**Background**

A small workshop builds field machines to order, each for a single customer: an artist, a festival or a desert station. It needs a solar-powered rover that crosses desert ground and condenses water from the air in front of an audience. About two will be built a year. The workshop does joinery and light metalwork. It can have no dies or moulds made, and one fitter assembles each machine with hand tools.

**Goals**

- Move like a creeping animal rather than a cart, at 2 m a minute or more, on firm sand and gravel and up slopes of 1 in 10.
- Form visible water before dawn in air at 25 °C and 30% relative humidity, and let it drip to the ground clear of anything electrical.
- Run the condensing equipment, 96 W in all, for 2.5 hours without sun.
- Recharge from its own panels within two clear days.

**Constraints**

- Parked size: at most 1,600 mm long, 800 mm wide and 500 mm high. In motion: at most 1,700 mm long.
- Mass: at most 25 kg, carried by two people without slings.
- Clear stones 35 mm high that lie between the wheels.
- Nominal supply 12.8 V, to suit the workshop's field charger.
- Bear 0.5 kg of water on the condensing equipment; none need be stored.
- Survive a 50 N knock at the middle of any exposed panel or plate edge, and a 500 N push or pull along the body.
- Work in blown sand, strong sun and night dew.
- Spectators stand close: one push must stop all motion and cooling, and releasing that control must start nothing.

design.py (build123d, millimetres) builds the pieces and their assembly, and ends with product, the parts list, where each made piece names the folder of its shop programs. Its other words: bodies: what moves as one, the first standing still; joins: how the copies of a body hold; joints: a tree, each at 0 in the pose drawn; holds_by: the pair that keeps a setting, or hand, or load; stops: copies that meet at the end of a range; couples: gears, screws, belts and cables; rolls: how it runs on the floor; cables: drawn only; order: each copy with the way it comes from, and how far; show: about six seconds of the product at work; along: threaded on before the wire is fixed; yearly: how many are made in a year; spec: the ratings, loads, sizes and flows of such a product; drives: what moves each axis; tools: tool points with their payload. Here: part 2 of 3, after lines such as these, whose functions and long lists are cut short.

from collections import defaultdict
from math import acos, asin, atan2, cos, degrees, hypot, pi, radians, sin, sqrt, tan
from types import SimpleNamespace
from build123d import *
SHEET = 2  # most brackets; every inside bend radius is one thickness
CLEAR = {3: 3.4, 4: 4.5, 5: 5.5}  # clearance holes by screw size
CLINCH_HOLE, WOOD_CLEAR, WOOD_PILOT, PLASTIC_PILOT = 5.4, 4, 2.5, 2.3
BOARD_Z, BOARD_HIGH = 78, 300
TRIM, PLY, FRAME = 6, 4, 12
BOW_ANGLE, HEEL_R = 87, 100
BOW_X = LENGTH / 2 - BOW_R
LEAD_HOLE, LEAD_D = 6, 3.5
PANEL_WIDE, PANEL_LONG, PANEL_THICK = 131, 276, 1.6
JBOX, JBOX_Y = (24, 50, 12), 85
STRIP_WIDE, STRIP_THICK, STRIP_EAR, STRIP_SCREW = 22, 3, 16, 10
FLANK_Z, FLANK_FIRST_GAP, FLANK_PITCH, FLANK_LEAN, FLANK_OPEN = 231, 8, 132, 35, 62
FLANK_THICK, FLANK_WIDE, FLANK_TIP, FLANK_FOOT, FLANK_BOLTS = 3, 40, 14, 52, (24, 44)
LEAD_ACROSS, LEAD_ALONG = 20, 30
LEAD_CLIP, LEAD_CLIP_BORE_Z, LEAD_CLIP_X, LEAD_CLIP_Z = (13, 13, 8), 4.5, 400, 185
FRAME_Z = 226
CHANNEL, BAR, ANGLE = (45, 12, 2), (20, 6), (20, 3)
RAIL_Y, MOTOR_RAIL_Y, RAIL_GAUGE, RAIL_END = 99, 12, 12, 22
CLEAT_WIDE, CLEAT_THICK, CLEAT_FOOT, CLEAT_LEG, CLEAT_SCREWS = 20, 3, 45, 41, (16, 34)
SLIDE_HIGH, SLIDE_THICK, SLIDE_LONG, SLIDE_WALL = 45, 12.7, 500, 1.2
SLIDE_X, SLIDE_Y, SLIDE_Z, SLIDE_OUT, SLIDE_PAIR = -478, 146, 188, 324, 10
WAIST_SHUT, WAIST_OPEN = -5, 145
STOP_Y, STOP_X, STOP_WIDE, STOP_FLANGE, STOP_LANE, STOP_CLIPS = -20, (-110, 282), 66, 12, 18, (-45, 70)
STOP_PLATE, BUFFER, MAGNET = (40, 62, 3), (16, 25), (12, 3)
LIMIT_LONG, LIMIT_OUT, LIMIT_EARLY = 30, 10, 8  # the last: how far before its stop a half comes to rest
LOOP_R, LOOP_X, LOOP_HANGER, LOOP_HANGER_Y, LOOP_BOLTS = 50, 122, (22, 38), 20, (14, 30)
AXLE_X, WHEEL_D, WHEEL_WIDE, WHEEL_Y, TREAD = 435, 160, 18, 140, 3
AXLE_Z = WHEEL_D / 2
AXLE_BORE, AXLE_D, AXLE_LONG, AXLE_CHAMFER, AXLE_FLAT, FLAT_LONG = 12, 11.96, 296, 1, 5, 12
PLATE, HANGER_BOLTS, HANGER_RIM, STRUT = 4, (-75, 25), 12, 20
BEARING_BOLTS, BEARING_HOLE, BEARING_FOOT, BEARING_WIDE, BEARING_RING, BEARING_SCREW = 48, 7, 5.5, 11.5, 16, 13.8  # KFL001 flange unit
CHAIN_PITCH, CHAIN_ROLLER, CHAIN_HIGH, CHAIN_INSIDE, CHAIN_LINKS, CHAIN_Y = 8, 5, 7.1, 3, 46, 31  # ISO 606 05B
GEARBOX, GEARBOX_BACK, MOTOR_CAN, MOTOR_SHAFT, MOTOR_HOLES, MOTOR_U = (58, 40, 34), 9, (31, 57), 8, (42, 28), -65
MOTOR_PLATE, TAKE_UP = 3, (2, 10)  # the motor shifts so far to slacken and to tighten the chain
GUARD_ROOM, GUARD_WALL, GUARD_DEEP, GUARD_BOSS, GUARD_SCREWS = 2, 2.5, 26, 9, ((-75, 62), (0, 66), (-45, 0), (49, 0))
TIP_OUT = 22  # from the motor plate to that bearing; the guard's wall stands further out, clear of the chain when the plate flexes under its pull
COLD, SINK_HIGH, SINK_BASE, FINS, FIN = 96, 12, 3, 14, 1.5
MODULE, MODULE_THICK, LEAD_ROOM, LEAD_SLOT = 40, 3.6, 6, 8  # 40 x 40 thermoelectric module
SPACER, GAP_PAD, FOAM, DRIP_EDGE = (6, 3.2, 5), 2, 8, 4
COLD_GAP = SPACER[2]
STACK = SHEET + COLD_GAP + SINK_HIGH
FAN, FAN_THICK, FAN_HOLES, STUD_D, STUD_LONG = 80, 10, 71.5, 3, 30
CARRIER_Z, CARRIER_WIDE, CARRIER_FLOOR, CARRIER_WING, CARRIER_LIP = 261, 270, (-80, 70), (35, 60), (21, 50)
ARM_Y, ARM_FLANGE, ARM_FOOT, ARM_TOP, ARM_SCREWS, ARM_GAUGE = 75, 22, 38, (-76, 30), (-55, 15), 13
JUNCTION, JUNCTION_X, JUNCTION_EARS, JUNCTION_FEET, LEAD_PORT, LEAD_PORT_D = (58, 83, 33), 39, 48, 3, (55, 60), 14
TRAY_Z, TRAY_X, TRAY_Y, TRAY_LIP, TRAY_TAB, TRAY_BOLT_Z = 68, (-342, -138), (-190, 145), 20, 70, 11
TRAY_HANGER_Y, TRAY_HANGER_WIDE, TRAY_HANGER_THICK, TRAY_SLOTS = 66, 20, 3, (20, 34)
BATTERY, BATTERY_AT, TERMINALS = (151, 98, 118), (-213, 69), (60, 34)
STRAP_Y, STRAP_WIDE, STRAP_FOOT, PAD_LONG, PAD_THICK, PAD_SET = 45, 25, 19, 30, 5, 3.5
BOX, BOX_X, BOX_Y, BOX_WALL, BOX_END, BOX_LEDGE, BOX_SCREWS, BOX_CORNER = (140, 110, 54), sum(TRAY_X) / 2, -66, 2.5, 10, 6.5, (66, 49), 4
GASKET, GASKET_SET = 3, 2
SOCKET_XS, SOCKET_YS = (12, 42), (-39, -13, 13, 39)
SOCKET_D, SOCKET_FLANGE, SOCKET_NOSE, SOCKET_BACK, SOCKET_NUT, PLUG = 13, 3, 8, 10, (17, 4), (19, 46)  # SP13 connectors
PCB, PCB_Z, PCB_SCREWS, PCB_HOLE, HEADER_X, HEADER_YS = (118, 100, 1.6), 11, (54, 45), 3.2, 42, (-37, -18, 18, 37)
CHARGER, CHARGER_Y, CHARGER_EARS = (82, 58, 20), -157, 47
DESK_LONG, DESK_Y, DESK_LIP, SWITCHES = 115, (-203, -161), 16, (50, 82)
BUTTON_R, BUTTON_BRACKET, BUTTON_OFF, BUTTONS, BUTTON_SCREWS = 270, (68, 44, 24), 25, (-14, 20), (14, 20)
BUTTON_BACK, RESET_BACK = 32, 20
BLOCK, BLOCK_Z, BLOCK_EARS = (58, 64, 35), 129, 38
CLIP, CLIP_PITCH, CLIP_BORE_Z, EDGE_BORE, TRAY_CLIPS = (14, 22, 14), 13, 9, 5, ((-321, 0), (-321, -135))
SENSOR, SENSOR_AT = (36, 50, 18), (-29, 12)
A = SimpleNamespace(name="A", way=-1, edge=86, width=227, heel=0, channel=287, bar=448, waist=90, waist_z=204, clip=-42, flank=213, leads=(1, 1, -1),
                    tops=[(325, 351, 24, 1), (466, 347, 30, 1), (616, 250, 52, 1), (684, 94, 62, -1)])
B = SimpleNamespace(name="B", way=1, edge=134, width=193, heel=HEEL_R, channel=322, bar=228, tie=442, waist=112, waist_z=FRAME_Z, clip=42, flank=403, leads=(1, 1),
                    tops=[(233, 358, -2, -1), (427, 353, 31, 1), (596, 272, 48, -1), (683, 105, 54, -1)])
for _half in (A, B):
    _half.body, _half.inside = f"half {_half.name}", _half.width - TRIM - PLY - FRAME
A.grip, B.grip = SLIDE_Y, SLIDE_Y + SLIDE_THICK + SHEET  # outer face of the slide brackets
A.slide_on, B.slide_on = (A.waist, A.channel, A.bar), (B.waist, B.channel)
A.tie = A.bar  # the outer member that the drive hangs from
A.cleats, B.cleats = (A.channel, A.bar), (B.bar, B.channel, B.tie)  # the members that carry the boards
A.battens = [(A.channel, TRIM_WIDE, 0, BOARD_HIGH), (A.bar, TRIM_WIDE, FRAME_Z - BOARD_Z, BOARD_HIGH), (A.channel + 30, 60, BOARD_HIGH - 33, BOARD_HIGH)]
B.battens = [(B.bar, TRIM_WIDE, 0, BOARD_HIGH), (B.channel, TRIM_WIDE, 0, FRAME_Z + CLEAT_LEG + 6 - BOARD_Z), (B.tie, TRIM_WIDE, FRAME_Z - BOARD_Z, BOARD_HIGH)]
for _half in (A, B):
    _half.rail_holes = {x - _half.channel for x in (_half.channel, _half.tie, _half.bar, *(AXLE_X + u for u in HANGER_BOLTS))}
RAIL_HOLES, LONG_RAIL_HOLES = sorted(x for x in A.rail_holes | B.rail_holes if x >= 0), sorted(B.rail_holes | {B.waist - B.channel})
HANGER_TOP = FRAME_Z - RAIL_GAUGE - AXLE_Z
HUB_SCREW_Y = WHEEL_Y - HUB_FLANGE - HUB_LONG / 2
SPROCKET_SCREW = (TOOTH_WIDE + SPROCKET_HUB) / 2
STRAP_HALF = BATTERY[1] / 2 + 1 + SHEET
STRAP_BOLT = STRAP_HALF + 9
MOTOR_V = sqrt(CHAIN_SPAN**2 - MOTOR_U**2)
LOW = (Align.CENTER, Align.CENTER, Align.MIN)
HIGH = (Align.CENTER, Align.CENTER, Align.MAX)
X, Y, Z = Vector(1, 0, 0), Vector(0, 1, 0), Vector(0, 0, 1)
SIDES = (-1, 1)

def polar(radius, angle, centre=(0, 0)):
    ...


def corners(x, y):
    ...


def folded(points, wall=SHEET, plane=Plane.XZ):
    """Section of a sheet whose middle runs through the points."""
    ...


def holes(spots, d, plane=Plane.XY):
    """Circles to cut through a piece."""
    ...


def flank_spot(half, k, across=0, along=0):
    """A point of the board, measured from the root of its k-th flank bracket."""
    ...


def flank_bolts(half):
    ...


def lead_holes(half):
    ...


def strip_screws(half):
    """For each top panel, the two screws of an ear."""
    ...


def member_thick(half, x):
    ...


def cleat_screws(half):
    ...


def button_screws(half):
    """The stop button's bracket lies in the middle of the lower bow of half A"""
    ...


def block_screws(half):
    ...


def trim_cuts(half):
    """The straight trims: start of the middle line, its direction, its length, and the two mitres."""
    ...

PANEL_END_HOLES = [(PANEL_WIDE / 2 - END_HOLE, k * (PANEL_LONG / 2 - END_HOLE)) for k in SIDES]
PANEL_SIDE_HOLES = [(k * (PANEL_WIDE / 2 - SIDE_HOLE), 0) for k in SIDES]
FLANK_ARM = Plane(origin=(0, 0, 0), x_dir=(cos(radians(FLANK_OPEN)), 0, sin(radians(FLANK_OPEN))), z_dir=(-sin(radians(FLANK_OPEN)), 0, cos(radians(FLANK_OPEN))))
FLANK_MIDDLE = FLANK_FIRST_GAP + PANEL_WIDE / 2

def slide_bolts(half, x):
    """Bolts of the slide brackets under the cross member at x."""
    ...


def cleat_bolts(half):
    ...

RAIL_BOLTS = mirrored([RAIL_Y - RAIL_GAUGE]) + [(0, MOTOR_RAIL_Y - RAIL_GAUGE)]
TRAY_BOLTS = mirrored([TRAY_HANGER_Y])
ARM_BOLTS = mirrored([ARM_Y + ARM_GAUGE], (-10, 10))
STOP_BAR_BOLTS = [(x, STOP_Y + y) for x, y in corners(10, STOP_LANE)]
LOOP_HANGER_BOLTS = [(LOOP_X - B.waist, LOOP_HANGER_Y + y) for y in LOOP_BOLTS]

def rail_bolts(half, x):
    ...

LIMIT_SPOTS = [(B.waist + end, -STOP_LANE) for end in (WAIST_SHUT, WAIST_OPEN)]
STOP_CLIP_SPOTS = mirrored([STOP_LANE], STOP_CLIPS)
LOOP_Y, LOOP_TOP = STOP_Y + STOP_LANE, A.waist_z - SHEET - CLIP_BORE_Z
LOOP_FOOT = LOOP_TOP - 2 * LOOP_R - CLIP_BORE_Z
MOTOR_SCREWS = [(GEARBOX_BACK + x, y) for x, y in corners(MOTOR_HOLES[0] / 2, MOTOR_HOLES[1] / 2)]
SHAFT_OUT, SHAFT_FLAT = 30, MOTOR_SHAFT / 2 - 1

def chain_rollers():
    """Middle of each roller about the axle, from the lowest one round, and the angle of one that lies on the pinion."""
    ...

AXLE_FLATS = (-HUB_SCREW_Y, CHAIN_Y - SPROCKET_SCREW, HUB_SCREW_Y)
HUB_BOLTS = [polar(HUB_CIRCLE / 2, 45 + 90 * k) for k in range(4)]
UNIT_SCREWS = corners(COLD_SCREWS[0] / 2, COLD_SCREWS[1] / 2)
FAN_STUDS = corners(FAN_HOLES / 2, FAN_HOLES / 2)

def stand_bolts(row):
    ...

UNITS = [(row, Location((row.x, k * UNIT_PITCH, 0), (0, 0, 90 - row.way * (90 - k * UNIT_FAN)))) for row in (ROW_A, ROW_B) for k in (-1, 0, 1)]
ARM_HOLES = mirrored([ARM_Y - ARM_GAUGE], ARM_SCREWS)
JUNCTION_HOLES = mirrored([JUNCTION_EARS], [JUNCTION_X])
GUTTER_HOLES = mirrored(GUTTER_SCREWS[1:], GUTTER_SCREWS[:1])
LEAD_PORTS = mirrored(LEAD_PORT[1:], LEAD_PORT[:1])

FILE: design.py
def make_carrier_arm(side):
    """Stands in the waist channel of half A and reaches out under the carrier"""
    high, heel = CARRIER_Z - SHEET - A.waist_z - CHANNEL[2], ARM_FOOT / 2
    back, front = (x + A.waist for x in ARM_TOP)
    with BuildPart() as arm:
        extrude(folded([(ARM_FLANGE, SHEET / 2), (0, SHEET / 2), (0, high - SHEET / 2), (-ARM_FLANGE, high - SHEET / 2)], plane=Plane.YZ), front, both=True)
        with BuildSketch(Plane.XZ):
            Polygon((-heel, 0), (heel, 0), (heel, 14), (front, high - 13), (front, high), (back, high), (back, high - 10), (-heel, 18), align=None)
        extrude(amount=ARM_FLANGE, both=True, mode=Mode.INTERSECT)
        with Locations(*[(x, ARM_GAUGE) for x, y in ARM_BOLTS if y > 0]):
            Hole(CLEAR[5] / 2)
        with Locations(*[(x + A.waist, -ARM_GAUGE) for x in ARM_SCREWS]):
            Hole(CLEAR[4] / 2)
        if side < 0:
            mirror(about=Plane.XZ, mode=Mode.REPLACE)
    return arm.part


def make_eared_case(size, ears, hole, feet=0):
    """A sealed case with a fixing ear at each end of its Y side; feet under the ears lift it off its seat."""
    with BuildPart() as case:
        with BuildSketch(Plane.XY.offset(feet)):
            RectangleRounded(size[0], size[1], 2)
        extrude(amount=size[2])
        with BuildSketch(Plane.XY.offset(feet)):
            SlotCenterToCenter(2 * ears, 10, rotation=90)
        extrude(amount=SHEET)
        with GridLocations(0, 2 * ears, 1, 2):
            if feet:
                Cylinder(5, feet, align=LOW)
            Hole(hole / 2)
    return case.part


# ---------------------------------------------------------------- Battery and controls
TRAY_REACH = -A.channel - TRAY_X[0] - SHEET  # from a hanger's top bolt to its back
STRAP_HOLES = [(BATTERY_AT[0] + k * STRAP_BOLT, STRAP_Y) for k in SIDES]
BOX_HOLES = [(BOX_X + x, BOX_Y + y) for x, y in corners(*BOX_SCREWS)]
CHARGER_HOLES = [(BOX_X + k * CHARGER_EARS, CHARGER_Y) for k in SIDES]


def make_tray():
    """Hangs on four hangers under half A; the battery stands between its end tab and the control box, and sand falls through the slots"""
    back, front, z = TRAY_X[0] + SHEET / 2, TRAY_X[1] - SHEET / 2, -SHEET / 2
    with BuildPart() as tray:
        extrude(folded([(back, TRAY_LIP), (back, z), (front, z), (front, TRAY_LIP)], plane=Plane.XZ.offset(-TRAY_Y[1])), TRAY_Y[1] - TRAY_Y[0], dir=-Y)
        fillet(tray.edges().filter_by(Axis.X).group_by(Axis.Z)[-1], 4)
        tab = TRAY_Y[1] + 1.5 * SHEET
        extrude(folded([(TRAY_Y[1] - TRAY_LIP, z), (tab, z), (tab, TRAY_LIP)], plane=Plane.YZ.offset(BATTERY_AT[0])), TRAY_TAB / 2, both=True)
        fillet(tray.edges().filter_by(Axis.Y).filter_by(lambda edge: edge.center().Y > TRAY_Y[1]), 4)
        for spots, size in (([*STRAP_HOLES, *TRAY_CLIPS], 5), (CHARGER_HOLES, 4), (BOX_HOLES, 3)):
            with Locations(*spots):
                Hole(CLEAR[size] / 2)
        with BuildSketch():
            for at, long in (((BOX_X, BOX_Y), BOX[0]), (BATTERY_AT, BATTERY[1])):
                with Locations(at):
                    with GridLocations(0, TRAY_SLOTS[1], 1, 3):
                        SlotOverall(long - 20, TRAY_SLOTS[0])
        extrude(amount=-SHEET, mode=Mode.SUBTRACT)
        extrude(holes([(y, TRAY_BOLT_Z) for _, y in TRAY_BOLTS], CLEAR[5], Plane.YZ), TRAY_X[0], mode=Mode.SUBTRACT)
    return tray.part


def make_tray_hanger(top):
    """The origin is its bolt under the channel"""
    x, z, bolt_z = TRAY_HANGER_THICK / 2 - TRAY_REACH, -TRAY_HANGER_THICK / 2, TRAY_Z + TRAY_BOLT_Z - top
    with BuildPart() as hanger:
        extrude(folded([(10, z), (x, z), (x, bolt_z - 8.5)], TRAY_HANGER_THICK), TRAY_HANGER_WIDE / 2, both=True)
        fillet(hanger.edges().filter_by(Axis.X).group_by(Axis.Z)[0] + hanger.edges().filter_by(Axis.Z).group_by(Axis.X)[-1], 3)
        Hole(CLEAR[5] / 2)
        extrude(holes([(0, bolt_z)], CLEAR[5], Plane.YZ), -TRAY_REACH, mode=Mode.SUBTRACT)
    return hanger.part


def make_cable_clip():
    """Hangs by an M5 bush and grips two cables that run along X"""
    with BuildPart() as clip:
        Box(*CLIP, align=HIGH)
        Cylinder(5 / 2, CLIP_BORE_Z, align=HIGH, mode=Mode.SUBTRACT)
        extrude(holes([(k * CLIP_PITCH / 2, -CLIP_BORE_Z) for k in SIDES], 5.2, Plane.YZ), CLIP[0], both=True, mode=Mode.SUBTRACT)
    return clip.part


def make_edge_clip(sheet, cable_d):
    """Springs onto the edge of a sheet, which lies on z = 0; its tie holds a cable that crosses the edge along X"""
    with BuildPart() as clip:
        with Locations((0, 0, 8)):
            Box(sheet + 4, 11, 8 + 2 * EDGE_BORE, align=HIGH)
        Box(sheet, 11, 8, align=LOW, mode=Mode.SUBTRACT)
        extrude(holes([(0, -EDGE_BORE)], cable_d + 0.2, Plane.YZ), sheet + 4, both=True, mode=Mode.SUBTRACT)
    return clip.part


def make_lead_clip():
    """Glued inside each board of half B; its tie holds the outer flank panel's lead, which runs along X, above and beside the wheel"""
    long, wide, high = LEAD_CLIP
    with BuildPart() as clip:
        Box(long, wide, SHEET, align=LOW)
        Box(long / 2, high, high, align=LOW)
        extrude(holes([(0, LEAD_CLIP_BORE_Z)], LEAD_D + 0.2, Plane.YZ), long, both=True, mode=Mode.SUBTRACT)
    return clip.part


def make_battery():
    with BuildPart() as battery:
        with BuildSketch():
            RectangleRounded(*BATTERY[:2], 3)
        extrude(amount=BATTERY[2])
        with Locations(*[(TERMINALS[0], k * TERMINALS[1], BATTERY[2] + 3) for k in SIDES]):
            Cylinder(6, 3, align=HIGH)
            Cylinder(5 / 2, 10, align=HIGH, mode=Mode.SUBTRACT)
    return battery.part


def make_terminal(fuse):
    """A ring lug on a battery terminal; the positive one carries the fuse"""
    with BuildPart() as lug:
        with BuildSketch():
            SlotCenterPoint((6, 0), (12, 0), 11)
        extrude(amount=SHEET)
        with Locations((9, 0, 0)):
            Box(*((30, 16, 18) if fuse else (14, 7, 7)), align=(Align.MIN, Align.CENTER, Align.MIN))
        Hole(CLEAR[5] / 2)
    return lug.part


def make_battery_strap():
    """Presses the battery onto the tray through two foam pads; without it the battery lifts straight out"""
    x, top, z = STRAP_HALF - SHEET / 2, BATTERY[2] + PAD_SET + SHEET / 2, SHEET / 2
    with BuildPart() as strap:
        extrude(folded([(-x - STRAP_FOOT, z), (-x, z), (-x, top), (x, top), (x, z), (x + STRAP_FOOT, z)]), STRAP_WIDE / 2, both=True)
        fillet(strap.edges().filter_by(Axis.Z).filter_by(lambda edge: edge.length < 2 * SHEET), 3)
        with GridLocations(2 * STRAP_BOLT, 0, 2, 1):
            Hole(CLEAR[5] / 2)
    return strap.part


def make_battery_pad():
    """Drawn at its free thickness, and squeezed 30%"""
    with BuildPart() as pad:
        Box(PAD_LONG, STRAP_WIDE - 1, PAD_THICK, align=LOW)
    return pad.part


BOX_ROOM = (BOX[0] - 2 * BOX_END, BOX[1] - 2 * BOX_WALL)


def make_control_box():
    """The lid is screwed down on the ledges of the end walls, outside the gasket"""
    with BuildPart() as box:
        with BuildSketch():
            RectangleRounded(*BOX[:2], BOX_CORNER)
        extrude(amount=BOX[2] + GASKET_SET)
        with Locations((0, 0, BOX[2])):
            Box(BOX[0] - 2 * BOX_LEDGE, BOX[1], GASKET_SET, align=LOW, mode=Mode.SUBTRACT)
        with BuildSketch(Plane.XY.offset(BOX_WALL)):
            RectangleRounded(*BOX_ROOM, 2)
        extrude(amount=BOX[2], mode=Mode.SUBTRACT)
        extrude(holes(corners(*PCB_SCREWS), 7), PCB_Z)
        extrude(holes(corners(*PCB_SCREWS), PLASTIC_PILOT, Plane.XY.offset(PCB_Z)), 2 - PCB_Z, mode=Mode.SUBTRACT)
        for z, depth in ((0, 12), (BOX[2] + GASKET_SET, -12)):
            extrude(holes(corners(*BOX_SCREWS), PLASTIC_PILOT, Plane.XY.offset(z)), depth, mode=Mode.SUBTRACT)
        with BuildSketch():
            with GridLocations(BOX[0], 0, 2, 1):
                RectangleRounded(2 * (BOX_END - BOX_WALL), 2 * BOX_SCREWS[1] - 10, 2)
        extrude(amount=BOX[2] - BOX_WALL, mode=Mode.SUBTRACT)
    return box.part


def make_box_gasket():
    """Drawn at its free thickness; the lid squeezes it by a third"""
    with BuildPart() as gasket:
        with BuildSketch():
            RectangleRounded(BOX[0] - 2 * BOX_LEDGE - 0.4, BOX[1], 2)
            RectangleRounded(BOX_ROOM[0], BOX[1] - 2 * GASKET, 2, mode=Mode.SUBTRACT)
        extrude(amount=GASKET)
    return gasket.part


SOCKETS = [(x, y) for x in SOCKET_XS for y in SOCKET_YS]


def make_box_lid():
    with BuildPart() as lid:
        with BuildSketch():
            RectangleRounded(BOX[0] + 4, BOX[1] + 2, BOX_CORNER)
        extrude(amount=SHEET)
        with Locations(*corners(*BOX_SCREWS)):
            Hole(CLEAR[3] / 2)
        with Locations(*SOCKETS):
            Hole(SOCKET_D / 2 + 0.1)
    return lid.part


def make_socket():
    with BuildPart() as socket:
        Cylinder(PLUG[0] / 2, SOCKET_FLANGE, align=LOW)
        Cylinder(SOCKET_D / 2, SOCKET_FLANGE + SOCKET_NOSE, align=LOW)
        Cylinder(SOCKET_D / 2, SOCKET_BACK, align=HIGH)
    return socket.part


def make_plug():
    """SP13 keyed plug with its coupling ring and cable gland"""
    with BuildPart() as plug:
        Cylinder(PLUG[0] / 2, PLUG[1] / 3, align=LOW)
        Cylinder(PLUG[0] / 2 - 1.5, PLUG[1], align=LOW)
        chamfer(plug.edges().group_by(Axis.Z)[-1], 3)
        Cylinder(SOCKET_D / 2, SOCKET_NOSE + 1, align=LOW, mode=Mode.SUBTRACT)
    return plug.part


def make_control_board():
    with BuildPart() as board:
        Box(*PCB, align=LOW)
        with Locations(*corners(*PCB_SCREWS)):
            Hole(PCB_HOLE / 2)
    return board.part


DESK_MIDDLE = sum(DESK_Y) / 2 + 1


def make_switch_desk():
    """Reaches from the cross channel along the near board; the origin is under the channel's middle"""
    back, z = DESK_Y[0] + SHEET / 2, -SHEET / 2
    with BuildPart() as desk:
        extrude(folded([(DESK_Y[1], z), (back, z), (back, -DESK_LIP)], plane=Plane.YZ.offset(-15)), DESK_LONG, dir=X)
        fillet(desk.edges().filter_by(Axis.Z).group_by(Axis.Y)[-1] + desk.edges().filter_by(Axis.Y).group_by(Axis.Z)[0], 3)
        with Locations(*cleat_bolts(A)[:2]):
            Hole(CLEAR[5] / 2)
        with Locations(*[(x, DESK_MIDDLE) for x in SWITCHES]):
            Hole(12.2 / 2)
    return desk.part


def make_toggle():
    """Its shoulder lies on z = 0, under the desk"""
    with BuildPart() as toggle:
        Box(20, 30, 26, align=HIGH)
        Cylinder(6, 11, align=LOW)
        with Locations((0, 0, 11)):
            Cone(1.8, 2.8, 16, align=LOW)
    return toggle.part


def make_button_bracket():
    """Holds stop and reset button in the open tail of half A, in plain sight and far from waist and chains; Z points out of the bow"""
    long, wide, foot = BUTTON_BRACKET
    with BuildPart() as bracket:
        extrude(folded([(wide, -SHEET / 2), (SHEET / 2, -SHEET / 2), (SHEET / 2, foot)], plane=Plane.YZ), long / 2, both=True)
        fillet(bracket.edges().filter_by(Axis.Z).group_by(Axis.Y)[-1] + bracket.edges().filter_by(Axis.Y).group_by(Axis.Z)[-1], 5)
        for x, d in zip(BUTTONS, (16.2, 12.2)):
            with Locations((x, BUTTON_OFF)):
                Hole(d / 2)
        extrude(holes([(k * BUTTON_SCREWS[1], BUTTON_SCREWS[0]) for k in SIDES], WOOD_CLEAR, Plane.XZ), -SHEET, mode=Mode.SUBTRACT)
    return bracket.part


def make_stop_button():
    """Its collar lies on z = 0, on the bracket"""
    with BuildPart() as button:
        Cylinder(8, BUTTON_BACK, align=HIGH)
        Cylinder(10, 12, align=LOW)
        with Locations((0, 0, 12)):
            Cylinder(15, 9, align=LOW)
        fillet(button.edges().group_by(Axis.Z)[-1], 5)
    return button.part


def make_reset_button():
    with BuildPart() as button:
        Cylinder(6, RESET_BACK, align=HIGH)
        Cylinder(7.5, 2, align=LOW)
        Cylinder(4.5, 4, align=LOW)
    return button.part


def make_air_sensor():
    with BuildPart() as sensor:
        with BuildSketch():
            with Locations(SENSOR_AT):
                RectangleRounded(*SENSOR[:2], 14)
        extrude(amount=SENSOR[2])
        fillet(sensor.edges().group_by(Axis.Z)[-1], 5)
        with BuildSketch():
            SlotCenterPoint((-10, 0), (0, 0), 14)
        extrude(amount=SHEET)
        Hole(CLEAR[5] / 2)
    return sensor.part


# ---------------------------------------------------------------- Standard parts
def make_screw(d, long, head, high, socket):
    """Button or pan head on z = 0, with a hexagon socket or a cross recess."""
    with BuildPart() as screw:
        with BuildSketch(Plane.XZ):
            with BuildLine():
                rim = (head / 2, high * (0.15 if socket else 0.45))
                Polyline((0.3 * head, high), (0, high), (0, -long), (0.4 * d, -long), (d / 2, 0.1 * d - long), (d / 2, 0), (head / 2, 0), rim)
                RadiusArc(rim, (0.3 * head, high), -head / 2)
            make_face()
        revolve(axis=Axis.Z)
        with BuildSketch(Plane.XY.offset(high)):
            if socket:
                RegularPolygon(socket / 2, 6, major_radius=False)
            else:
                Rectangle(head / 2, d / 5)
                Rectangle(d / 5, head / 2)
        extrude(amount=-0.55 * high, mode=Mode.SUBTRACT)
    return screw.part


def make_set_screw(d, long):
    with BuildPart() as screw:
        Cylinder(d / 2, long, align=HIGH)
        chamfer(screw.edges().group_by(Axis.Z)[0], 0.12 * d)
        with BuildSketch():
            RegularPolygon(d / 4, 6, major_radius=False)
        extrude(amount=-0.4 * long, mode=Mode.SUBTRACT)
    return screw.part


def make_nut(d, flats, high, collar=0):
    with BuildPart() as nut:
        with BuildSketch():
            RegularPolygon(flats / 2, 6, major_radius=False)
        extrude(amount=high)
        if collar:
            Cylinder(0.47 * flats, collar, align=LOW)
        Hole(d / 2)
    return nut.part


def make_clinch_nut():
    with BuildPart() as nut:
        Cylinder(7.9 / 2, 2, align=LOW)
        Cylinder(CLINCH_HOLE / 2, 0.9, align=HIGH)
        Hole(2)
    return nut.part


def make_stud():
    """Its head is pressed flush into the sheet"""
    with BuildPart() as stud:
        Cylinder(STUD_D / 2, STUD_LONG, align=LOW)
    return stud.part


# ---------------------------------------------------------------- Where each copy goes, in the order of assembly
PLACES, BODIES, JOINS, ORDER = defaultdict(list), defaultdict(list), [], []
BODIES[A.body] = []


def frame_at(origin, z, x=None):
    return Plane(origin=origin, z_dir=z, x_dir=x).location


def way_of(place, direction=Z):
    return (place * Pos(direction)).position - place.position


def copy_of(piece, place, body):
    PLACES[piece].append(place)
    name = f"{piece}-{len(PLACES[piece])}"
    BODIES[body].append(name)
    return name


def step(steps, names, way=Z, travel=40):
    steps.append({"put": names, "from": [round(v, 5) for v in way], "travel": travel} if steps else {"put": names})
    return names


def fit(steps, body, piece, places, way=None, travel=40):
    """Puts copies that come from one direction: their own +Z, unless another is given."""
    return step(steps, [copy_of(piece, at, body) for at in places], way or way_of(places[0]), travel)


def fit_group(steps, name, group, way, travel=60):
    step(steps, [f"@{name}"], way, travel)
    steps.insert(-1, {"group": name, "steps": group})


def bolt(steps, body, screw, places, grip=None, washer=None, aside=None, sunk=2):
    """Screws whose heads bear at the places, sunk so far among other pieces; with a grip, each takes a lock nut. What goes in last may come from aside."""
    size, long = screw.split()[-1].split("x")
    if washer:
        fit(steps, body, washer, places, travel=5)
        places = [at * Pos(0, 0, WASHERS[washer][2]) for at in places]
    fit(steps, body, screw, places, travel=float(long) + sunk)
    if grip:
        fit(steps, body, f"Lock nut {size}", [at * Pos(0, 0, -grip) * Rot(180, 0, 0) for at in places], travel=float(long) - grip + 0.5)
    if aside:
        steps[-1] = {"put": steps[-1]["put"], "path": [list(Vector(steps[-1]["from"]) * steps[-1]["travel"]), list(aside)]}


def clinch(steps, body, sheet, places):
    JOINS.extend([nut, sheet, "press"] for nut in fit(steps, body, "Clinch nut M4", places, travel=3))


def cable_clips(steps, body, places, sheet=SHEET):
    fit(steps, body, "Cable clip", places, -way_of(places[0]), 16)
    bolt(steps, body, "Screw M5x10" if sheet == SHEET else "Screw M5x12", [at * Pos(0, 0, sheet) for at in places])


def on(place, spots, z=0):
    return [place * Pos(spot[0], spot[1], z) for spot in spots]


def upright(half, y, x=0, z=0):
    """A plane along the half: its X runs outward from the waist and its Y up."""
    return frame_at((half.way * x, y, z), Y * -half.way, X * half.way)


def facing(place, spots, way):
    return [frame_at(at.position, way, X) for at in on(place, spots)]


def rail_place(half, heel, flange):
    """The angle's heel at y, one leg down and the other toward flange."""
    return frame_at((half.way * half.channel, heel, FRAME_Z), -Z if half.way * flange < 0 else Y * flange, X * half.way)


WASHERS = {"Washer M4": (9, 4.3, 0.8), "Washer M5": (10, 5.3, 1), "Nylon washer M3": (7, 3.2, 0.5)}
FLIP = Rot(180, 0, 0)


def hanger_group(half, side):
    steps, body = [], half.body
    fit(steps, body, "Long rail" if half is B else "Rail", [rail_place(half, side * RAIL_Y, -side)])
    fit(steps, body, "Hanger", [upright(half, side * (RAIL_Y + PLATE / 2), AXLE_X, AXLE_Z)], Y * side)
    face = upright(half, side * (RAIL_Y + PLATE), AXLE_X, AXLE_Z)
    bolt(steps, body, "Screw M5x16", facing(face, [(u, HANGER_TOP) for u in HANGER_BOLTS], Y * side), PLATE + ANGLE[1])
    housing = frame_at(face.position, Y * side, X)
    step(steps, [copy_of("Bearing housing", housing, body), copy_of("Bearing ring", frame_at(face.position, Y * side, -Z), f"axle {half.name}")], Y * side)
    bolt(steps, body, "Screw M5x20", on(housing, [(k * BEARING_BOLTS / 2, 0) for k in SIDES], BEARING_FOOT), WASHERS["Washer M5"][2] + BEARING_FOOT + PLATE, "Washer M5")
    return steps


def motor_group(half):
    steps, body, shaft = [], half.body, f"motor {half.name}"
    x, z = AXLE_X + MOTOR_U, AXLE_Z + MOTOR_V
    fit(steps, body, "Rail", [rail_place(half, MOTOR_RAIL_Y, -1)])
    fit(steps, body, "Motor plate", [upright(half, MOTOR_RAIL_Y + MOTOR_PLATE / 2, AXLE_X, AXLE_Z)], Y)
    bolt(steps, body, "Screw M5x16", facing(upright(half, MOTOR_RAIL_Y + MOTOR_PLATE, AXLE_X, AXLE_Z), [(u, HANGER_TOP) for u in HANGER_BOLTS], Y), MOTOR_PLATE + ANGLE[1])
    half.motor = frame_at((half.way * x, MOTOR_RAIL_Y, z), Y, X * half.way)
    flat = polar(1, chain_rollers()[1])
    turned = frame_at(half.motor.position, Y, (half.way * flat[0], 0, flat[1]))
    half.drive = step(steps, [copy_of("Gearmotor", half.motor, body), copy_of("Motor shaft", turned, shaft)], -Y)
    bolt(steps, body, "Screw M4x10", on(half.motor, MOTOR_SCREWS, MOTOR_PLATE))
    pinion = turned * Pos(0, 0, CHAIN_Y - MOTOR_RAIL_Y)
    half.pinion, = fit(steps, shaft, "Pinion", [pinion])
    fit(steps, shaft, "Set screw M4x6", [pinion * Pos(SHAFT_FLAT + 6, 0, -SPROCKET_SCREW) * Rot(0, 90, 0)], travel=12)
    return steps


def guard_group(half):
    steps, at = [], frame_at((half.way * AXLE_X, MOTOR_RAIL_Y + MOTOR_PLATE, AXLE_Z), Y, X * half.way)
    guard, = fit(steps, half.body, f"Chain guard {half.name}", [at])
    seat = half.motor * Pos(0, 0, MOTOR_PLATE + TIP_OUT)
    outer, _ = step(steps, [copy_of("Tip bearing outer", seat, half.body), copy_of("Tip bearing inner", seat, f"motor {half.name}")], -Y, 30)
    JOINS.append([outer, guard, "glue"])
    return steps


def chassis(half):
    """Cross members, rails, drive and wheels of one half."""
    steps, body, axle, n = [], half.body, f"axle {half.name}", half.name
    members = {half.tie: "Tie bar", half.bar: "Cross bar", half.channel: "Cross channel", **({B.waist: "Waist channel"} if half is B else {})}
    thick = lambda x: member_thick(half, x)
    top = lambda x: Pos(half.way * x, 0, FRAME_Z + thick(x))
    frame_bolt = lambda places, grip, aside=None: bolt(steps, body, "Screw M5x16" if grip > 5 else "Screw M5x12", places, grip, aside=aside)
    bolt_rail = lambda spot, xs: [frame_bolt(on(top(x), [spot]), thick(x) + ANGLE[1], Y * (35 if spot[1] < 0 else -35)) for x in xs if spot in rail_bolts(half, x)]
    centre = frame_at((half.way * AXLE_X, 0, AXLE_Z), Y, -Z)
    set_screw = lambda piece, y, top_at: fit(steps, axle, piece, [centre * Pos(top_at, 0, y) * Rot(0, 90, 0)], travel=12)

    fit_group(steps, f"near hanger {n}", hanger_group(half, -1), Z)
    for x, piece in members.items():
        fit(steps, body, f"{piece} {n}", [Pos(half.way * x, 0, FRAME_Z)])
        bolt_rail(RAIL_BOLTS[0], [x])
    fit_group(steps, f"motor unit {n}", motor_group(half), -Y, 45)
    bolt_rail(RAIL_BOLTS[2], members)
    fit(steps, axle, "Axle", [centre], -Y, AXLE_LONG)
    half.sprocket, = fit(steps, axle, "Sprocket", [centre * Pos(0, 0, CHAIN_Y)], Y, 150)
    set_screw("Set screw M6x8", AXLE_FLATS[1], AXLE_FLAT + 8)
    half.chain = copy_of("Chain", upright(half, CHAIN_Y, AXLE_X, AXLE_Z), body)
    steps.append({"put": [half.chain], "in_place": "opened"})
    fit_group(steps, f"chain guard {n}", guard_group(half), Y, 140)
    bolt(steps, body, "Tapping screw 3.5x13", facing(upright(half, MOTOR_RAIL_Y, AXLE_X, AXLE_Z), GUARD_SCREWS, -Y), aside=X * half.way * 50 - Z * 75)
    fit_group(steps, f"far hanger {n}", hanger_group(half, 1), Y, 140)
    bolt_rail(RAIL_BOLTS[1], members)
    half.treads = []
    for side in SIDES:
        set_screw("Set screw M3x3", side * (RAIL_Y + PLATE + BEARING_SCREW), AXLE_D / 2 + 3)
        hub, wheel = frame_at((half.way * AXLE_X, side * WHEEL_Y, AXLE_Z), Y * side, -Z), []
        disc, = fit(wheel, axle, "Wheel", [hub])
        half.treads += fit(wheel, axle, "Tread", [hub], travel=20)
        JOINS.append([half.treads[-1], disc, "glue"])
        fit(wheel, axle, "Hub", [hub], Y * -side)
        bolt(wheel, axle, "Screw M5x25", on(hub, HUB_BOLTS, WHEEL_WIDE), washer="Washer M5")
        fit_group(steps, f"wheel {n}{side:+}", wheel, Y * side, 45)
        set_screw("Set screw M6x8", side * HUB_SCREW_Y, AXLE_FLAT + 8)

    for x in members:
        for side in SIDES:
            this_side = lambda spots: on(top(x), [p for p in spots if p[1] * side > 0])
            if x in half.slide_on:
                fit(steps, body, "Slide bracket", [frame_at((half.way * x, side * half.grip, FRAME_Z), Z, Y * side)], Y * side)
            if x == half.waist or half is A:
                frame_bolt(this_side(slide_bolts(half, x)), thick(x) + SHEET)
            if x in half.cleats:
                fit(steps, body, "Board cleat", [frame_at(top(x).position + Y * side * half.inside, Z, Y * side)])
                desk = (half, x, side) == (A, A.channel, -1)
                if desk:
                    fit_group(steps, "switch desk", desk_group(), -Z, 30)
                grip = CLEAT_THICK + thick(x) + SHEET * (desk or half is B and x in half.slide_on)
                frame_bolt([at * Pos(0, 0, CLEAT_THICK) for at in this_side(cleat_bolts(half))], grip)
    for x in (half.channel, half.tie):
        cable_clips(steps, body, [Pos(half.way * x, half.clip, FRAME_Z)], thick(x))
    return steps


DESK = Pos(-A.channel, 0, FRAME_Z)


def desk_group():
    steps, toggles = [], on(DESK, [(x, DESK_MIDDLE) for x in SWITCHES])
    fit(steps, A.body, "Switch desk", [DESK])
    for piece, at in zip(("Panel isolator", "Main switch"), toggles):
        fit(steps, A.body, piece, [at * Pos(0, 0, -SHEET)], -Z)
    fit(steps, A.body, "Thin nut M12", toggles)
    return steps


STOP_BAR = Pos(0, STOP_Y, A.waist_z)
LIMITS = on(STOP_BAR, LIMIT_SPOTS, LIMIT_OUT)
LOCK = Pos(B.waist, STOP_Y + STOP_LANE, FRAME_Z + CHANNEL[2])


def slide_screws(half, xs):
    """Button heads lie inside the slide, 2.2 high; the nuts are on the brackets."""
    for side in SIDES:
        web = side * (SLIDE_Y + (SLIDE_WALL if half is A else SLIDE_THICK - SLIDE_WALL))
        heads = [frame_at((half.way * x + k * SLIDE_PAIR, web, SLIDE_Z), Y * side * -half.way, X) for x in xs for k in SIDES]
        bolt(ORDER, half.body, "Screw M4x10", heads, SLIDE_WALL + SHEET, sunk=SLIDE_THICK)


def stop_bar_group():
    steps = []
    fit(steps, A.body, "Stop bar", [STOP_BAR])
    cable_clips(steps, A.body, on(STOP_BAR, STOP_CLIP_SPOTS, -SHEET))
    fit(steps, A.body, "Limit switch", LIMITS, -Z, 16)
    fit(steps, A.body, "Thin nut M8", on(STOP_BAR, LIMIT_SPOTS), travel=12)
    fit(steps, A.body, "Thin nut M8", [at * FLIP for at in on(STOP_BAR, LIMIT_SPOTS, -SHEET)], travel=20)
    return steps


def waist_stops():
    """Buffer, lock and magnet on half B, the stop bar on half A, and the hanger of the cable loop.
    The buffer's screw goes in before the lock's knob covers it, and the buffer after the lock's nut is tight."""
    under, stop, low = Pos(B.waist, STOP_Y, FRAME_Z), [], -STOP_PLATE[2]
    plate, = fit(stop, B.body, "Stop plate", [under])
    JOINS.append([*fit(stop, B.body, "Magnet", [under * Pos(0, -STOP_LANE, low)], -Z, 6), plate, "glue"])
    fit_group(ORDER, "stop plate", stop, -Z, 30)
    bolt(ORDER, B.body, "Screw M8x25", [under * Pos(0, 0, CHANNEL[2])])
    step(ORDER, [copy_of("Lock body", LOCK, B.body), copy_of("Lock pin", LOCK, "lock pin")], Z, 40)
    fit(ORDER, B.body, "Plunger nut", [LOCK * Pos(0, 0, low - CHANNEL[2]) * FLIP], travel=20)
    fit(ORDER, B.body, "Buffer", [under * Pos(0, 0, low - BUFFER[1])], -Z, 30)
    fit_group(ORDER, "stop bar", stop_bar_group(), -Z, 40)
    bolt(ORDER, A.body, "Screw M5x12", on(Pos(-A.waist, 0, A.waist_z), STOP_BAR_BOLTS, CHANNEL[2]), CHANNEL[2] + SHEET)
    loop = []
    fit(loop, B.body, "Loop hanger", [Pos(LOOP_X, LOOP_HANGER_Y, FRAME_Z)])
    cable_clips(loop, B.body, [Pos(LOOP_X, LOOP_Y, LOOP_FOOT) * FLIP])
    fit_group(ORDER, "loop hanger", loop, -Z, 40)
    bolt(ORDER, B.body, "Screw M5x12", on(Pos(B.waist, 0, FRAME_Z), LOOP_HANGER_BOLTS, CHANNEL[2]), CHANNEL[2] + SHEET)


def waist():
    """Slides, the waist channel of A, and half B."""
    for side in SIDES:
        at = frame_at((SLIDE_X, side * SLIDE_Y, SLIDE_Z), Z * side, X)
        step(ORDER, [copy_of("Slide outer", at, A.body), copy_of("Slide inner", at, B.body)], X, 520)
    slide_screws(A, A.slide_on[1:])
    bridge, under = [], Pos(-A.waist, 0, A.waist_z)
    fit(bridge, A.body, "Waist channel A", [under])
    fit(bridge, A.body, "Slide bracket", [frame_at((-A.waist, side * A.grip, A.waist_z), Z, Y * side) for side in SIDES], -Z)
    bolt(bridge, A.body, "Screw M5x12", on(under, slide_bolts(A, A.waist), CHANNEL[2]), CHANNEL[2] + SHEET)
    for side, piece in zip(SIDES, ("Carrier arm near", "Carrier arm far")):
        fit(bridge, A.body, piece, [under * Pos(0, side * ARM_Y, CHANNEL[2])])
    bolt(bridge, A.body, "Screw M5x16", on(under, ARM_BOLTS, CHANNEL[2] + SHEET), CHANNEL[2] + 2 * SHEET)
    fit_group(ORDER, "waist bridge", bridge, Z, 80)
    slide_screws(A, A.slide_on[:1])
    fit_group(ORDER, "chassis B", chassis(B), X, 300)
    slide_screws(B, B.slide_on)
    waist_stops()


BOX_AT = Pos(BOX_X, BOX_Y, TRAY_Z)
BATTERY_PLACE = Pos(*BATTERY_AT, TRAY_Z) * Rot(0, 0, 90)
POLES = on(BATTERY_PLACE, [(TERMINALS[0], k * TERMINALS[1]) for k in SIDES], BATTERY[2] + 3)
LID_SOCKETS = on(BOX_AT, SOCKETS, BOX[2] + GASKET_SET + SHEET)
AIR_SENSOR = Pos(-A.channel - RAIL_HOLES[1], RAIL_GAUGE - RAIL_Y, FRAME_Z)

def controls():
    """Control box, charge controller and battery on their tray, and the air sensor."""
    box, tray, body, floor = [], [], A.body, Pos(0, 0, TRAY_Z)
    from_below = lambda spots: [at * FLIP for at in on(floor, spots, -SHEET)]
    case, = fit(box, body, "Control box", [BOX_AT])
    fit(box, body, "Control board", [BOX_AT * Pos(0, 0, PCB_Z)])
    bolt(box, body, "Tapping screw 2.9x9.5", on(BOX_AT, corners(*PCB_SCREWS), PCB_Z + PCB[2]))
    JOINS.append([*fit(box, body, "Box gasket", [BOX_AT * Pos(0, 0, BOX[2])]), case, "glue"])
    lid = []
    fit(lid, body, "Box lid", [BOX_AT * Pos(0, 0, BOX[2] + GASKET_SET)])
    fit(lid, body, "Socket", LID_SOCKETS, travel=12)
    fit(lid, body, "Socket nut", [at * Pos(0, 0, -SHEET) * FLIP for at in LID_SOCKETS], travel=10)
    fit_group(box, "box lid", lid, Z, 20)
    bolt(box, body, "Tapping screw 2.9x13", on(BOX_AT, corners(*BOX_SCREWS), BOX[2] + GASKET_SET + SHEET))
    fit(tray, body, "Tray", [floor])
    cable_clips(tray, body, [at * Rot(0, 0, 90) * FLIP for at in on(floor, TRAY_CLIPS)])
    fit_group(tray, "control box", box, Z)
    bolt(tray, body, "Tapping screw 2.9x13", from_below(BOX_HOLES))
    fit(tray, body, "Charge controller", [floor * Pos(BOX_X, CHARGER_Y) * Rot(0, 0, 90)])
    bolt(tray, body, "Screw M4x10", on(floor, CHARGER_HOLES, SHEET), 2 * SHEET)
    fit(tray, body, "Battery", [BATTERY_PLACE])
    strap = []
    band, = fit(strap, body, "Battery strap", [floor * Pos(BATTERY_AT[0], STRAP_Y)])
    pads = on(floor, [(BATTERY_AT[0] + k * (BATTERY[1] / 2 - PAD_LONG / 2 - 2), STRAP_Y) for k in SIDES], BATTERY[2] + (PAD_SET - PAD_THICK) / 2)
    JOINS.extend([pad, band, "glue"] for pad in fit(strap, body, "Battery pad", pads, -Z, 135))
    fit_group(tray, "battery strap", strap, Z, 135)
    bolt(tray, body, "Screw M5x12", on(floor, STRAP_HOLES, SHEET), 2 * SHEET)
    for piece, at in zip(("Battery lug", "Battery fuse"), POLES):
        fit(tray, body, piece, [at * Rot(0, 0, 180)])
    bolt(tray, body, "Screw M5x10", [at * Pos(0, 0, SHEET) for at in POLES])
    tops = [on(Pos(-x, 0, z), TRAY_BOLTS) for x, z in ((A.channel, FRAME_Z), (A.waist, A.waist_z))]
    for piece, places, x, way in zip(("Long tray hanger", "Short tray hanger"), tops, TRAY_X, SIDES):
        fit(tray, body, piece, places)
        bolt(tray, body, "Screw M5x12", [frame_at((x, y, TRAY_Z + TRAY_BOLT_Z), X * way, Z) for _, y in TRAY_BOLTS], SHEET + TRAY_HANGER_THICK, aside=Z * 40 if way < 0 else None)
    fit_group(ORDER, "tray", tray, -Z, 195)
    for places, aside in zip(tops, (X * 45, None)):
        bolt(ORDER, body, "Screw M5x12", [at * Pos(0, 0, CHANNEL[2]) for at in places], CHANNEL[2] + TRAY_HANGER_THICK, aside=aside)
    fit(ORDER, body, "Plug", [at * Pos(0, 0, SOCKET_FLANGE) for at in LID_SOCKETS], travel=12)
    fit(ORDER, body, "Air sensor", [AIR_SENSOR])
    bolt(ORDER, body, "Screw M5x12", [AIR_SENSOR * Pos(0, 0, SHEET)], SHEET + ANGLE[1], aside=Y * 50)


COLD_FACES = [at * Pos(0, 0, row.z) * Rot(0, row.tilt, 0) for row, at in UNITS]
THERMISTOR = (MODULE / 2 + 3.5, 10)


def cooler(k, face):
    """Sink, module and cold plate of the k-th unit."""
    steps, body, hot, up = [], A.body, face * Pos(0, 0, -SHEET - COLD_GAP), way_of(face)
    sink, = fit(steps, body, "Heat sink", [hot])
    JOINS.extend([stud, sink, "press"] for stud in fit(steps, body, "Stud M3x30", [at * FLIP for at in on(hot, FAN_STUDS)], up, STUD_LONG + 2))
    fit(steps, body, "Foam surround", [hot * Pos(0, 0, COLD_GAP / 2)])
    fit(steps, body, "Spacer", on(hot, UNIT_SCREWS), travel=10)
    fit(steps, body, "Peltier module", [hot])
    fit(steps, body, "Gap pad", [hot * Pos(0, 0, (MODULE_THICK + COLD_GAP - GAP_PAD) / 2)])
    plate, = fit(steps, body, "Cold plate", [face])
    if k == 1:  # the plate's temperature is taken on the middle unit of row A
        bead = copy_of("Thermistor", face * Pos(*THERMISTOR, -SHEET) * FLIP, body)
        JOINS.append([bead, plate, "glue"])
        steps.pop()
        fit_group(steps, "sensed plate", [{"put": [plate]}, {"put": [bead], "from": list(-up), "travel": 10}], up)
    bolt(steps, body, "Screw M3x16", on(face, UNIT_SCREWS), WASHERS["Nylon washer M3"][2] + SHEET + COLD_GAP + SINK_BASE, "Nylon washer M3")
    return steps


def condenser():
    steps, body, floor = [], A.body, Pos(0, 0, CARRIER_Z)
    from_below = lambda spots, deep: [at * FLIP for at in on(floor, spots, -deep)]
    carrier, = fit(steps, body, "Carrier", [floor])
    clinch(steps, body, carrier, on(floor, ARM_HOLES + JUNCTION_HOLES))
    JOINS.extend([name, carrier, "snap"] for name in fit(steps, body, "Port grommet", on(floor, LEAD_PORTS, -SHEET / 2), travel=8))
    fit(steps, body, "Gutter", [floor])
    bolt(steps, body, "Tapping screw 2.9x9.5", from_below(GUTTER_HOLES, SHEET))
    for k, ((row, at), face) in enumerate(zip(UNITS, COLD_FACES)):
        unit, foot, under = [], floor * at, face * Pos(0, 0, -STACK - SHEET)
        stand, = fit(unit, body, f"Stand {row.name}", [foot])
        clinch(unit, body, stand, on(foot, stand_bolts(row), SHEET))
        fit(unit, body, "Fan", [under], way_of(face, -X), 85)
        fit_group(unit, f"cooler {k + 1}", cooler(k, face), way_of(face))
        fit(unit, body, "Lock nut M3", [p * FLIP for p in on(under, FAN_STUDS, -FAN_THICK)], travel=6.5)
        fit_group(steps, f"condenser unit {k + 1}", unit, way_of(at, X * -1 + Z * 6).normalized(), 90)
        bolt(steps, body, "Screw M4x8", [p * FLIP for p in on(foot, stand_bolts(row), -SHEET)])
    fit(steps, body, "Cell junction", from_below([(JUNCTION_X, 0)], SHEET))
    bolt(steps, body, "Screw M4x10", from_below(JUNCTION_HOLES, 2 * SHEET + JUNCTION_FEET))
    fit_group(ORDER, "condenser", steps, Z, 120)
    bolt(ORDER, body, "Screw M4x8", from_below(ARM_HOLES, 2 * SHEET))


def panel(steps, body, at):
    backing, *laminated = step(steps, [copy_of(piece, at, body) for piece in ("Panel backing", "Panel cells", "Panel ribbons", "Panel box")], way_of(at))
    JOINS.extend([name, backing, "glue"] for name in laminated)


def flank_place(half, side, k):
    """The root of a flank bracket: X along its foot, Z out of the board."""
    root = on(upright(half, side * (half.width - TRIM), z=BOARD_Z), [flank_spot(half, k)])[0].position
    return frame_at(root, Y * side, (-half.way * cos(radians(FLANK_LEAN)), 0, -sin(radians(FLANK_LEAN))))


def flank_panel_place(half, side, k):
    """The panel lies on the bracket's arm, its junction box uppermost."""
    return flank_place(half, side, k) * FLANK_ARM.location * Pos(FLANK_MIDDLE, 0) * Rot(0, 0, 0 if half.way * side > 0 else 180)


def top_panel_place(half, k):
    x, z, slope, _ = half.tops[k]
    return Pos(half.way * x, 0, z) * Rot(0, 0, 90 - 90 * half.way) * Rot(0, slope, 0) * Pos(-PANEL_WIDE / 2, 0)


BUTTON_PLACE = Pos(-BOW_X, -A.inside, BOARD_Z) * Rot(0, BOW_ANGLE / 4 - 90, 0) * Pos(0, 0, BUTTON_R)
BUTTON_PLACES = on(BUTTON_PLACE, [(x, BUTTON_OFF) for x in BUTTONS])


def buttons(steps, screws):
    fit(steps, A.body, "Button bracket", [BUTTON_PLACE], Y)
    bolt(steps, A.body, "Tapping screw 3.5x13", screws)
    for piece, nut, at in zip(("Stop button", "Reset button"), ("Thin nut M16", "Thin nut M12"), BUTTON_PLACES):
        fit(steps, A.body, piece, [at])
        fit(steps, A.body, nut, [at * Pos(0, 0, -SHEET) * FLIP])


def lead_clip_place(side):
    return frame_at((LEAD_CLIP_X, side * (B.inside + FRAME), LEAD_CLIP_Z), Y * -side, X)


def side_board(half, side):
    steps, body, n, out = [], half.body, half.name, Y * side
    layer = lambda depth: upright(half, side * (half.width - depth), z=BOARD_Z)
    ply, = fit(steps, body, f"Side board {n}", [layer(TRIM + PLY / 2)])
    glued = fit(steps, body, f"Inner frame {n}", [layer(TRIM + PLY + FRAME / 2)], -out)
    trims = [(f"{which} trim {n}", Pos(*start) * Rot(0, 0, turn)) for which, (start, turn, *_) in trim_cuts(half).items()]
    trims += [("Bow trim", Pos(BOW_X, 0) * Rot(0, 0, k * BOW_ANGLE / 4 - 90)) for k in (1, 3)]
    trims += [("Heel trim", Pos(half.edge + HEEL_R, HEEL_R) * Rot(0, 0, -45) * Rot(0, turn, 0)) for turn in (0, 180) if half.heel]
    for piece, at in trims:
        glued = glued + fit(steps, body, piece, [layer(TRIM / 2) * at], out)
    JOINS.extend([name, ply, "glue"] for name in glued)
    JOINS.extend([name, ply, "snap"] for name in fit(steps, body, "Grommet", facing(layer(TRIM + PLY / 2), lead_holes(half), out), travel=8))
    if half is B:
        JOINS.append([*fit(steps, body, "Lead clip", [lead_clip_place(side)]), ply, "glue"])
    for k in reversed(range(len(half.leads))):
        flank, root = [], flank_place(half, side, k)
        bracket, = fit(flank, body, "Flank bracket", [root])
        clinch(flank, body, bracket, on(root, [(x, 0) for x in FLANK_BOLTS], FLANK_THICK))
        panel(flank, body, flank_panel_place(half, side, k))
        bolt(flank, body, "Screw M3x10", on(flank_panel_place(half, side, k), PANEL_SIDE_HOLES, PANEL_THICK), PANEL_THICK + FLANK_THICK)
        fit_group(steps, f"flank panel {n}{side:+}/{k + 1}", flank, out, 140)
    bolt(steps, body, "Screw M4x10", facing(layer(TRIM + PLY), flank_bolts(half), -out), washer="Washer M4")
    fit(steps, body, "Panel terminal", [frame_at((half.way * half.channel, side * half.inside, BLOCK_Z), -out, X)])
    fixing = upright(half, side * (half.inside - SHEET), z=BOARD_Z)
    bolt(steps, body, "Tapping screw 3.5x13", facing(fixing, block_screws(half), -out))
    if half is A and side < 0:
        buttons(steps, facing(fixing, button_screws(half), -out))
    fit_group(ORDER, f"board {n}{side:+}", steps, out, 80)
    bolt(ORDER, body, "Tapping screw 3.5x13", facing(upright(half, side * (half.inside - CLEAT_THICK), z=BOARD_Z), cleat_screws(half), -out))


def top_panels(half):
    for k, (*_, way) in enumerate(half.tops):
        steps, at = [], top_panel_place(half, k)
        fit(steps, half.body, f"Panel strip {half.name}", [at * Pos(PANEL_END_HOLES[0][0], 0) * Rot(0, 0, 90 - 90 * way)])
        panel(steps, half.body, at)
        bolt(steps, half.body, "Screw M3x10", on(at, PANEL_END_HOLES, PANEL_THICK), PANEL_THICK + STRIP_THICK)
        fit_group(ORDER, f"top panel {half.name}{k + 1}", steps, way_of(at), 90)
        for side in SIDES:
            bolt(ORDER, half.body, "Tapping screw 3.5x13", facing(upright(half, side * (half.inside - STRIP_THICK), z=BOARD_Z), strip_screws(half)[k], Y * -side))


LINK_Z, LOOM_Y, LOOM_Z = FRAME_Z - ANGLE[0] - EDGE_BORE, -24, A.waist_z + CHANNEL[1] + EDGE_BORE


def edge_clips():
    """On the side rails for the panel links, and on the waist channel for the condenser cable."""
    for half in (A, B):
        rails = [name for name in BODIES[half.body] if name.startswith(("Rail", "Long rail"))]
        for side in SIDES:
            at = frame_at((half.way * (half.channel + 4), side * (RAIL_Y - ANGLE[1] / 2), LINK_Z + EDGE_BORE), Z, Y)
            JOINS.append([*fit(ORDER, half.body, "Rail clip", [at], -Z, 10), rails[0 if side < 0 else -1], "clamp"])
    flanges = [frame_at((k * (CHANNEL[0] - CHANNEL[2]) / 2 - A.waist, LOOM_Y, LOOM_Z - EDGE_BORE), -Z, X) for k in SIDES]
    JOINS.extend([name, "Waist channel A-1", "clamp"] for name in fit(ORDER, A.body, "Channel clip", flanges, Z, 10))


ORDER.extend(chassis(A))
waist()
edge_clips()
controls()
condenser()
for _half in (A, B):
    for _side in SIDES:
        side_board(_half, _side)
    top_panels(_half)


# ---------------------------------------------------------------- Wiring
def spot(place, x, y, z):
    return (place * Pos(x, y, z)).position


def run(body, corners_):
    """Points and headings of a cable that rounds each corner as widely as its legs allow."""
    points = [Vector(p) for p in corners_]
    legs = [b - a for a, b in zip(points, points[1:])]
    need = [0, *(tan(radians(a.get_angle(b)) / 2) + 1e-4 for a, b in zip(legs, legs[1:])), 0]
    through = [(points[0], legs[0])]
    for k in range(1, len(legs)):
        reach = min(LOOP_R, *(legs[j].length * need[k] / (need[j] + need[j + 1]) for j in (k - 1, k)))
        through += [(points[k] - legs[k - 1].normalized() * reach, legs[k - 1]), (points[k] + legs[k].normalized() * reach, legs[k])]
    through = [a for a, b in zip(through, through[1:] + [(points[-1], None)]) if a is through[0] or (a[0] - b[0]).length > 1] + [(points[-1], legs[-1])]
    if (through[1][0] - through[0][0]).length < 1:
        del through[1]
    return [[body, [round(v, 2) for v in at], [round(v, 4) for v in way.normalized()]] for at, way in through]


def cable(name, d, *corners_, half=A, colour="black", then=()):
    CABLES.append({"name": name, "d": d, "finish": f"{colour} rubber", "through": run(half.body, corners_) + (run(B.body, then) if then else [])})


def terminal(half, side, way, row, off=7):
    """The last stretch into a board's terminal box, from -X or +X."""
    x, y, z = half.way * half.channel + way * BLOCK[0] / 2, side * (half.inside - off), BLOCK_Z + 18 * row
    return Vector(x + 24 * way, y, z), Vector(x, y, z)


def plug(k, z):
    """Down into the k-th plug on the control box."""
    top = spot(LID_SOCKETS[k], 0, 0, SOCKET_FLANGE + PLUG[1])
    return Vector(top.X, top.Y, z), top


def clipped(xs, y, z, lane):
    """Straight through the clips at xs, in one of their two lanes."""
    way = 1 if xs[-1] > xs[0] else -1
    return [Vector(x + k * way, y + lane * CLIP_PITCH / 2, z) for x, ks in zip(xs, ((-CLIP_LEAD, -CLIP[0] / 2), (CLIP[0] / 2, CLIP_LEAD))) for k in ks]


def panel_wiring(half):
    n, inside, side_y = half.name, half.inside, JBOX_Y - JBOX[1] / 2
    for side in SIDES:
        for k, up in enumerate(half.leads):
            at, root, along = flank_panel_place(half, side, k), flank_place(half, side, k), up * LEAD_ALONG * half.way * side
            *hole, behind = (spot(root, LEAD_ACROSS, along, z) for z in (16, -PLY / 2, -PLY - 12))
            way = 1 if behind.X > half.way * half.channel else -1
            first, last = terminal(half, side, way, 1 if k < 2 else 0, 20 if half is B and k == 0 else 7)
            drop = [Vector(way * max(way * behind.X, way * first.X), side * (inside - 3), last.Z)]
            if half is B and k == 1:  # over the wheel, through the clip
                held = spot(lead_clip_place(side), 0, 0, LEAD_CLIP_BORE_Z)
                drop = [Vector(behind.X, held.Y, held.Z), held + X * LEAD_CLIP[0] / 2, held - X * LEAD_CLIP[0] / 2, Vector(first.X, held.Y, held.Z), first]
            cable(f"flank panel {n}{k + 1}", LEAD_D, spot(at, 0, side_y, -6), spot(at, 0, up * LEAD_ALONG + 8, -9), *hole, behind, *drop, last, half=half)
    tops = [top_panel_place(half, k) for k in range(len(half.tops))]
    edge = JBOX[0] / 2
    for k, (upper, lower) in enumerate(zip(tops, tops[1:])):
        if half is A:
            way = spot(lower, -42, JBOX_Y, -8), spot(upper, 72, JBOX_Y, -30), spot(upper, 36, JBOX_Y, -7)
        else:  # along the near board
            way = spot(lower, -30, JBOX_Y, -6), spot(lower, -30, 16 - inside, -26), spot(upper, 30, 16 - inside, -26), spot(upper, 30, JBOX_Y, -6)
        cable(f"top panel {n}{k + 2}", LEAD_D, spot(lower, -edge, JBOX_Y, -6), *way, spot(upper, edge, JBOX_Y, -6), half=half, colour="red" if half is A else "black")
    if half is A:  # into the front of the near terminal box
        down = (-250, -132, 260), (-250, -132, BLOCK_Z + 8), (-268, -150, BLOCK_Z + 8), (-268, BLOCK[2] - inside, BLOCK_Z + 8)
    else:
        down = (188, 132, 260), (188, 136, BLOCK_Z + 12), *terminal(B, 1, -1, 0, 20)
    cable(f"top panel {n}1", LEAD_D, spot(tops[0], -edge, JBOX_Y, -6), spot(tops[0], -42, JBOX_Y, -8), *down, half=half)
    x, z = half.way * (half.channel + 4), BLOCK_Z + 24
    across = [(inside - BLOCK[2], z), (119, z), (119, LINK_Z), (RAIL_Y + 3, LINK_Z)]
    cable(f"panel link {n}", 5, *((x, y, z) for y, z in across), *((x, -y, z) for y, z in reversed(across)), half=half)


RUN_Z, CLIP_LEAD = FRAME_Z - CLIP_BORE_Z, 28  # the height of the leads under the frames, and their straight way before a clip


def to_motor(half):
    """Along the clips under the frame, round the end of the motor rail and into the motor's back."""
    lane = clipped([half.way * x for x in (half.channel, half.tie)], half.clip, RUN_Z, -half.way)[:-1]
    end = Vector(half.way * (AXLE_X + MOTOR_U + GEARBOX_BACK + GEARBOX[0] / 2 + MOTOR_CAN[1]), MOTOR_RAIL_Y - GEARBOX[2] / 2, AXLE_Z + MOTOR_V)
    x = end.X + half.way * 30
    return [*lane, Vector(x, lane[0].Y, RUN_Z), Vector(x, end.Y, end.Z), end]


def waist_wiring():
    """Two cables run under the stop bar and roll back in an upright loop of ten diameters' radius; a stride only shifts the bend along them."""
    foot, bend = LOOP_FOOT + CLIP_BORE_Z, LOOP_X + WAIST_OPEN / 2 + 10 + LOOP_R  # with the waist open, 10 of the lower run is left straight
    near, far = (LOOP_Y + k * CLIP_PITCH / 2 for k in SIDES)
    into_a = ((*plug(5, 206)[::-1], (-156, near, 206), (-122, near, LOOP_TOP)),
              (*terminal(A, 1, 1, -1)[::-1], (-126, A.inside - 7, BLOCK_Z - 18), (-126, 60, LOOP_TOP - 20), (-126, far, LOOP_TOP)))
    into_b = (((LOOP_X - 48, near, foot), (LOOP_X - 48, B.clip - CLIP_PITCH / 2, foot + 45), (230, B.clip - CLIP_PITCH / 2, foot + 45), *to_motor(B)),
              ((LOOP_X - 30, far, foot), (LOOP_X - 30, 90, foot), (215, B.inside - 7, BLOCK_Z - 18), *terminal(B, 1, -1, -1)))
    for k, (name, y) in enumerate((("motor B", near), ("panels of half B", far))):
        cable(name, 5, *into_a[k], *((x, y, LOOP_TOP) for x in (STOP_X[0], *STOP_CLIPS, B.waist)),
              then=((bend - 2 * LOOP_R, y, LOOP_TOP), (bend, y, LOOP_TOP), (bend, y, foot), (LOOP_X + CLIP[0], y, foot), (LOOP_X - CLIP[0] / 2, y, foot), *into_b[k]))
    for at, lane, k in zip(LIMITS, (1, -1), (7, 6)):
        back, y = spot(at, 0, 0, -LIMIT_LONG), STOP_Y - STOP_LANE + lane * CLIP_PITCH / 2
        dip = [back - Z * 14, Vector(back.X - 20, y, back.Z - 14), Vector(back.X - (20 if lane > 0 else 60), y, LOOP_TOP)]
        cable("limit switch", 3, back, *dip, *((x, y, LOOP_TOP) for x in (STOP_CLIPS[1] + CLIP[0] / 2, STOP_CLIPS[0], STOP_X[0] - 20)), *plug(k, LOOP_TOP))
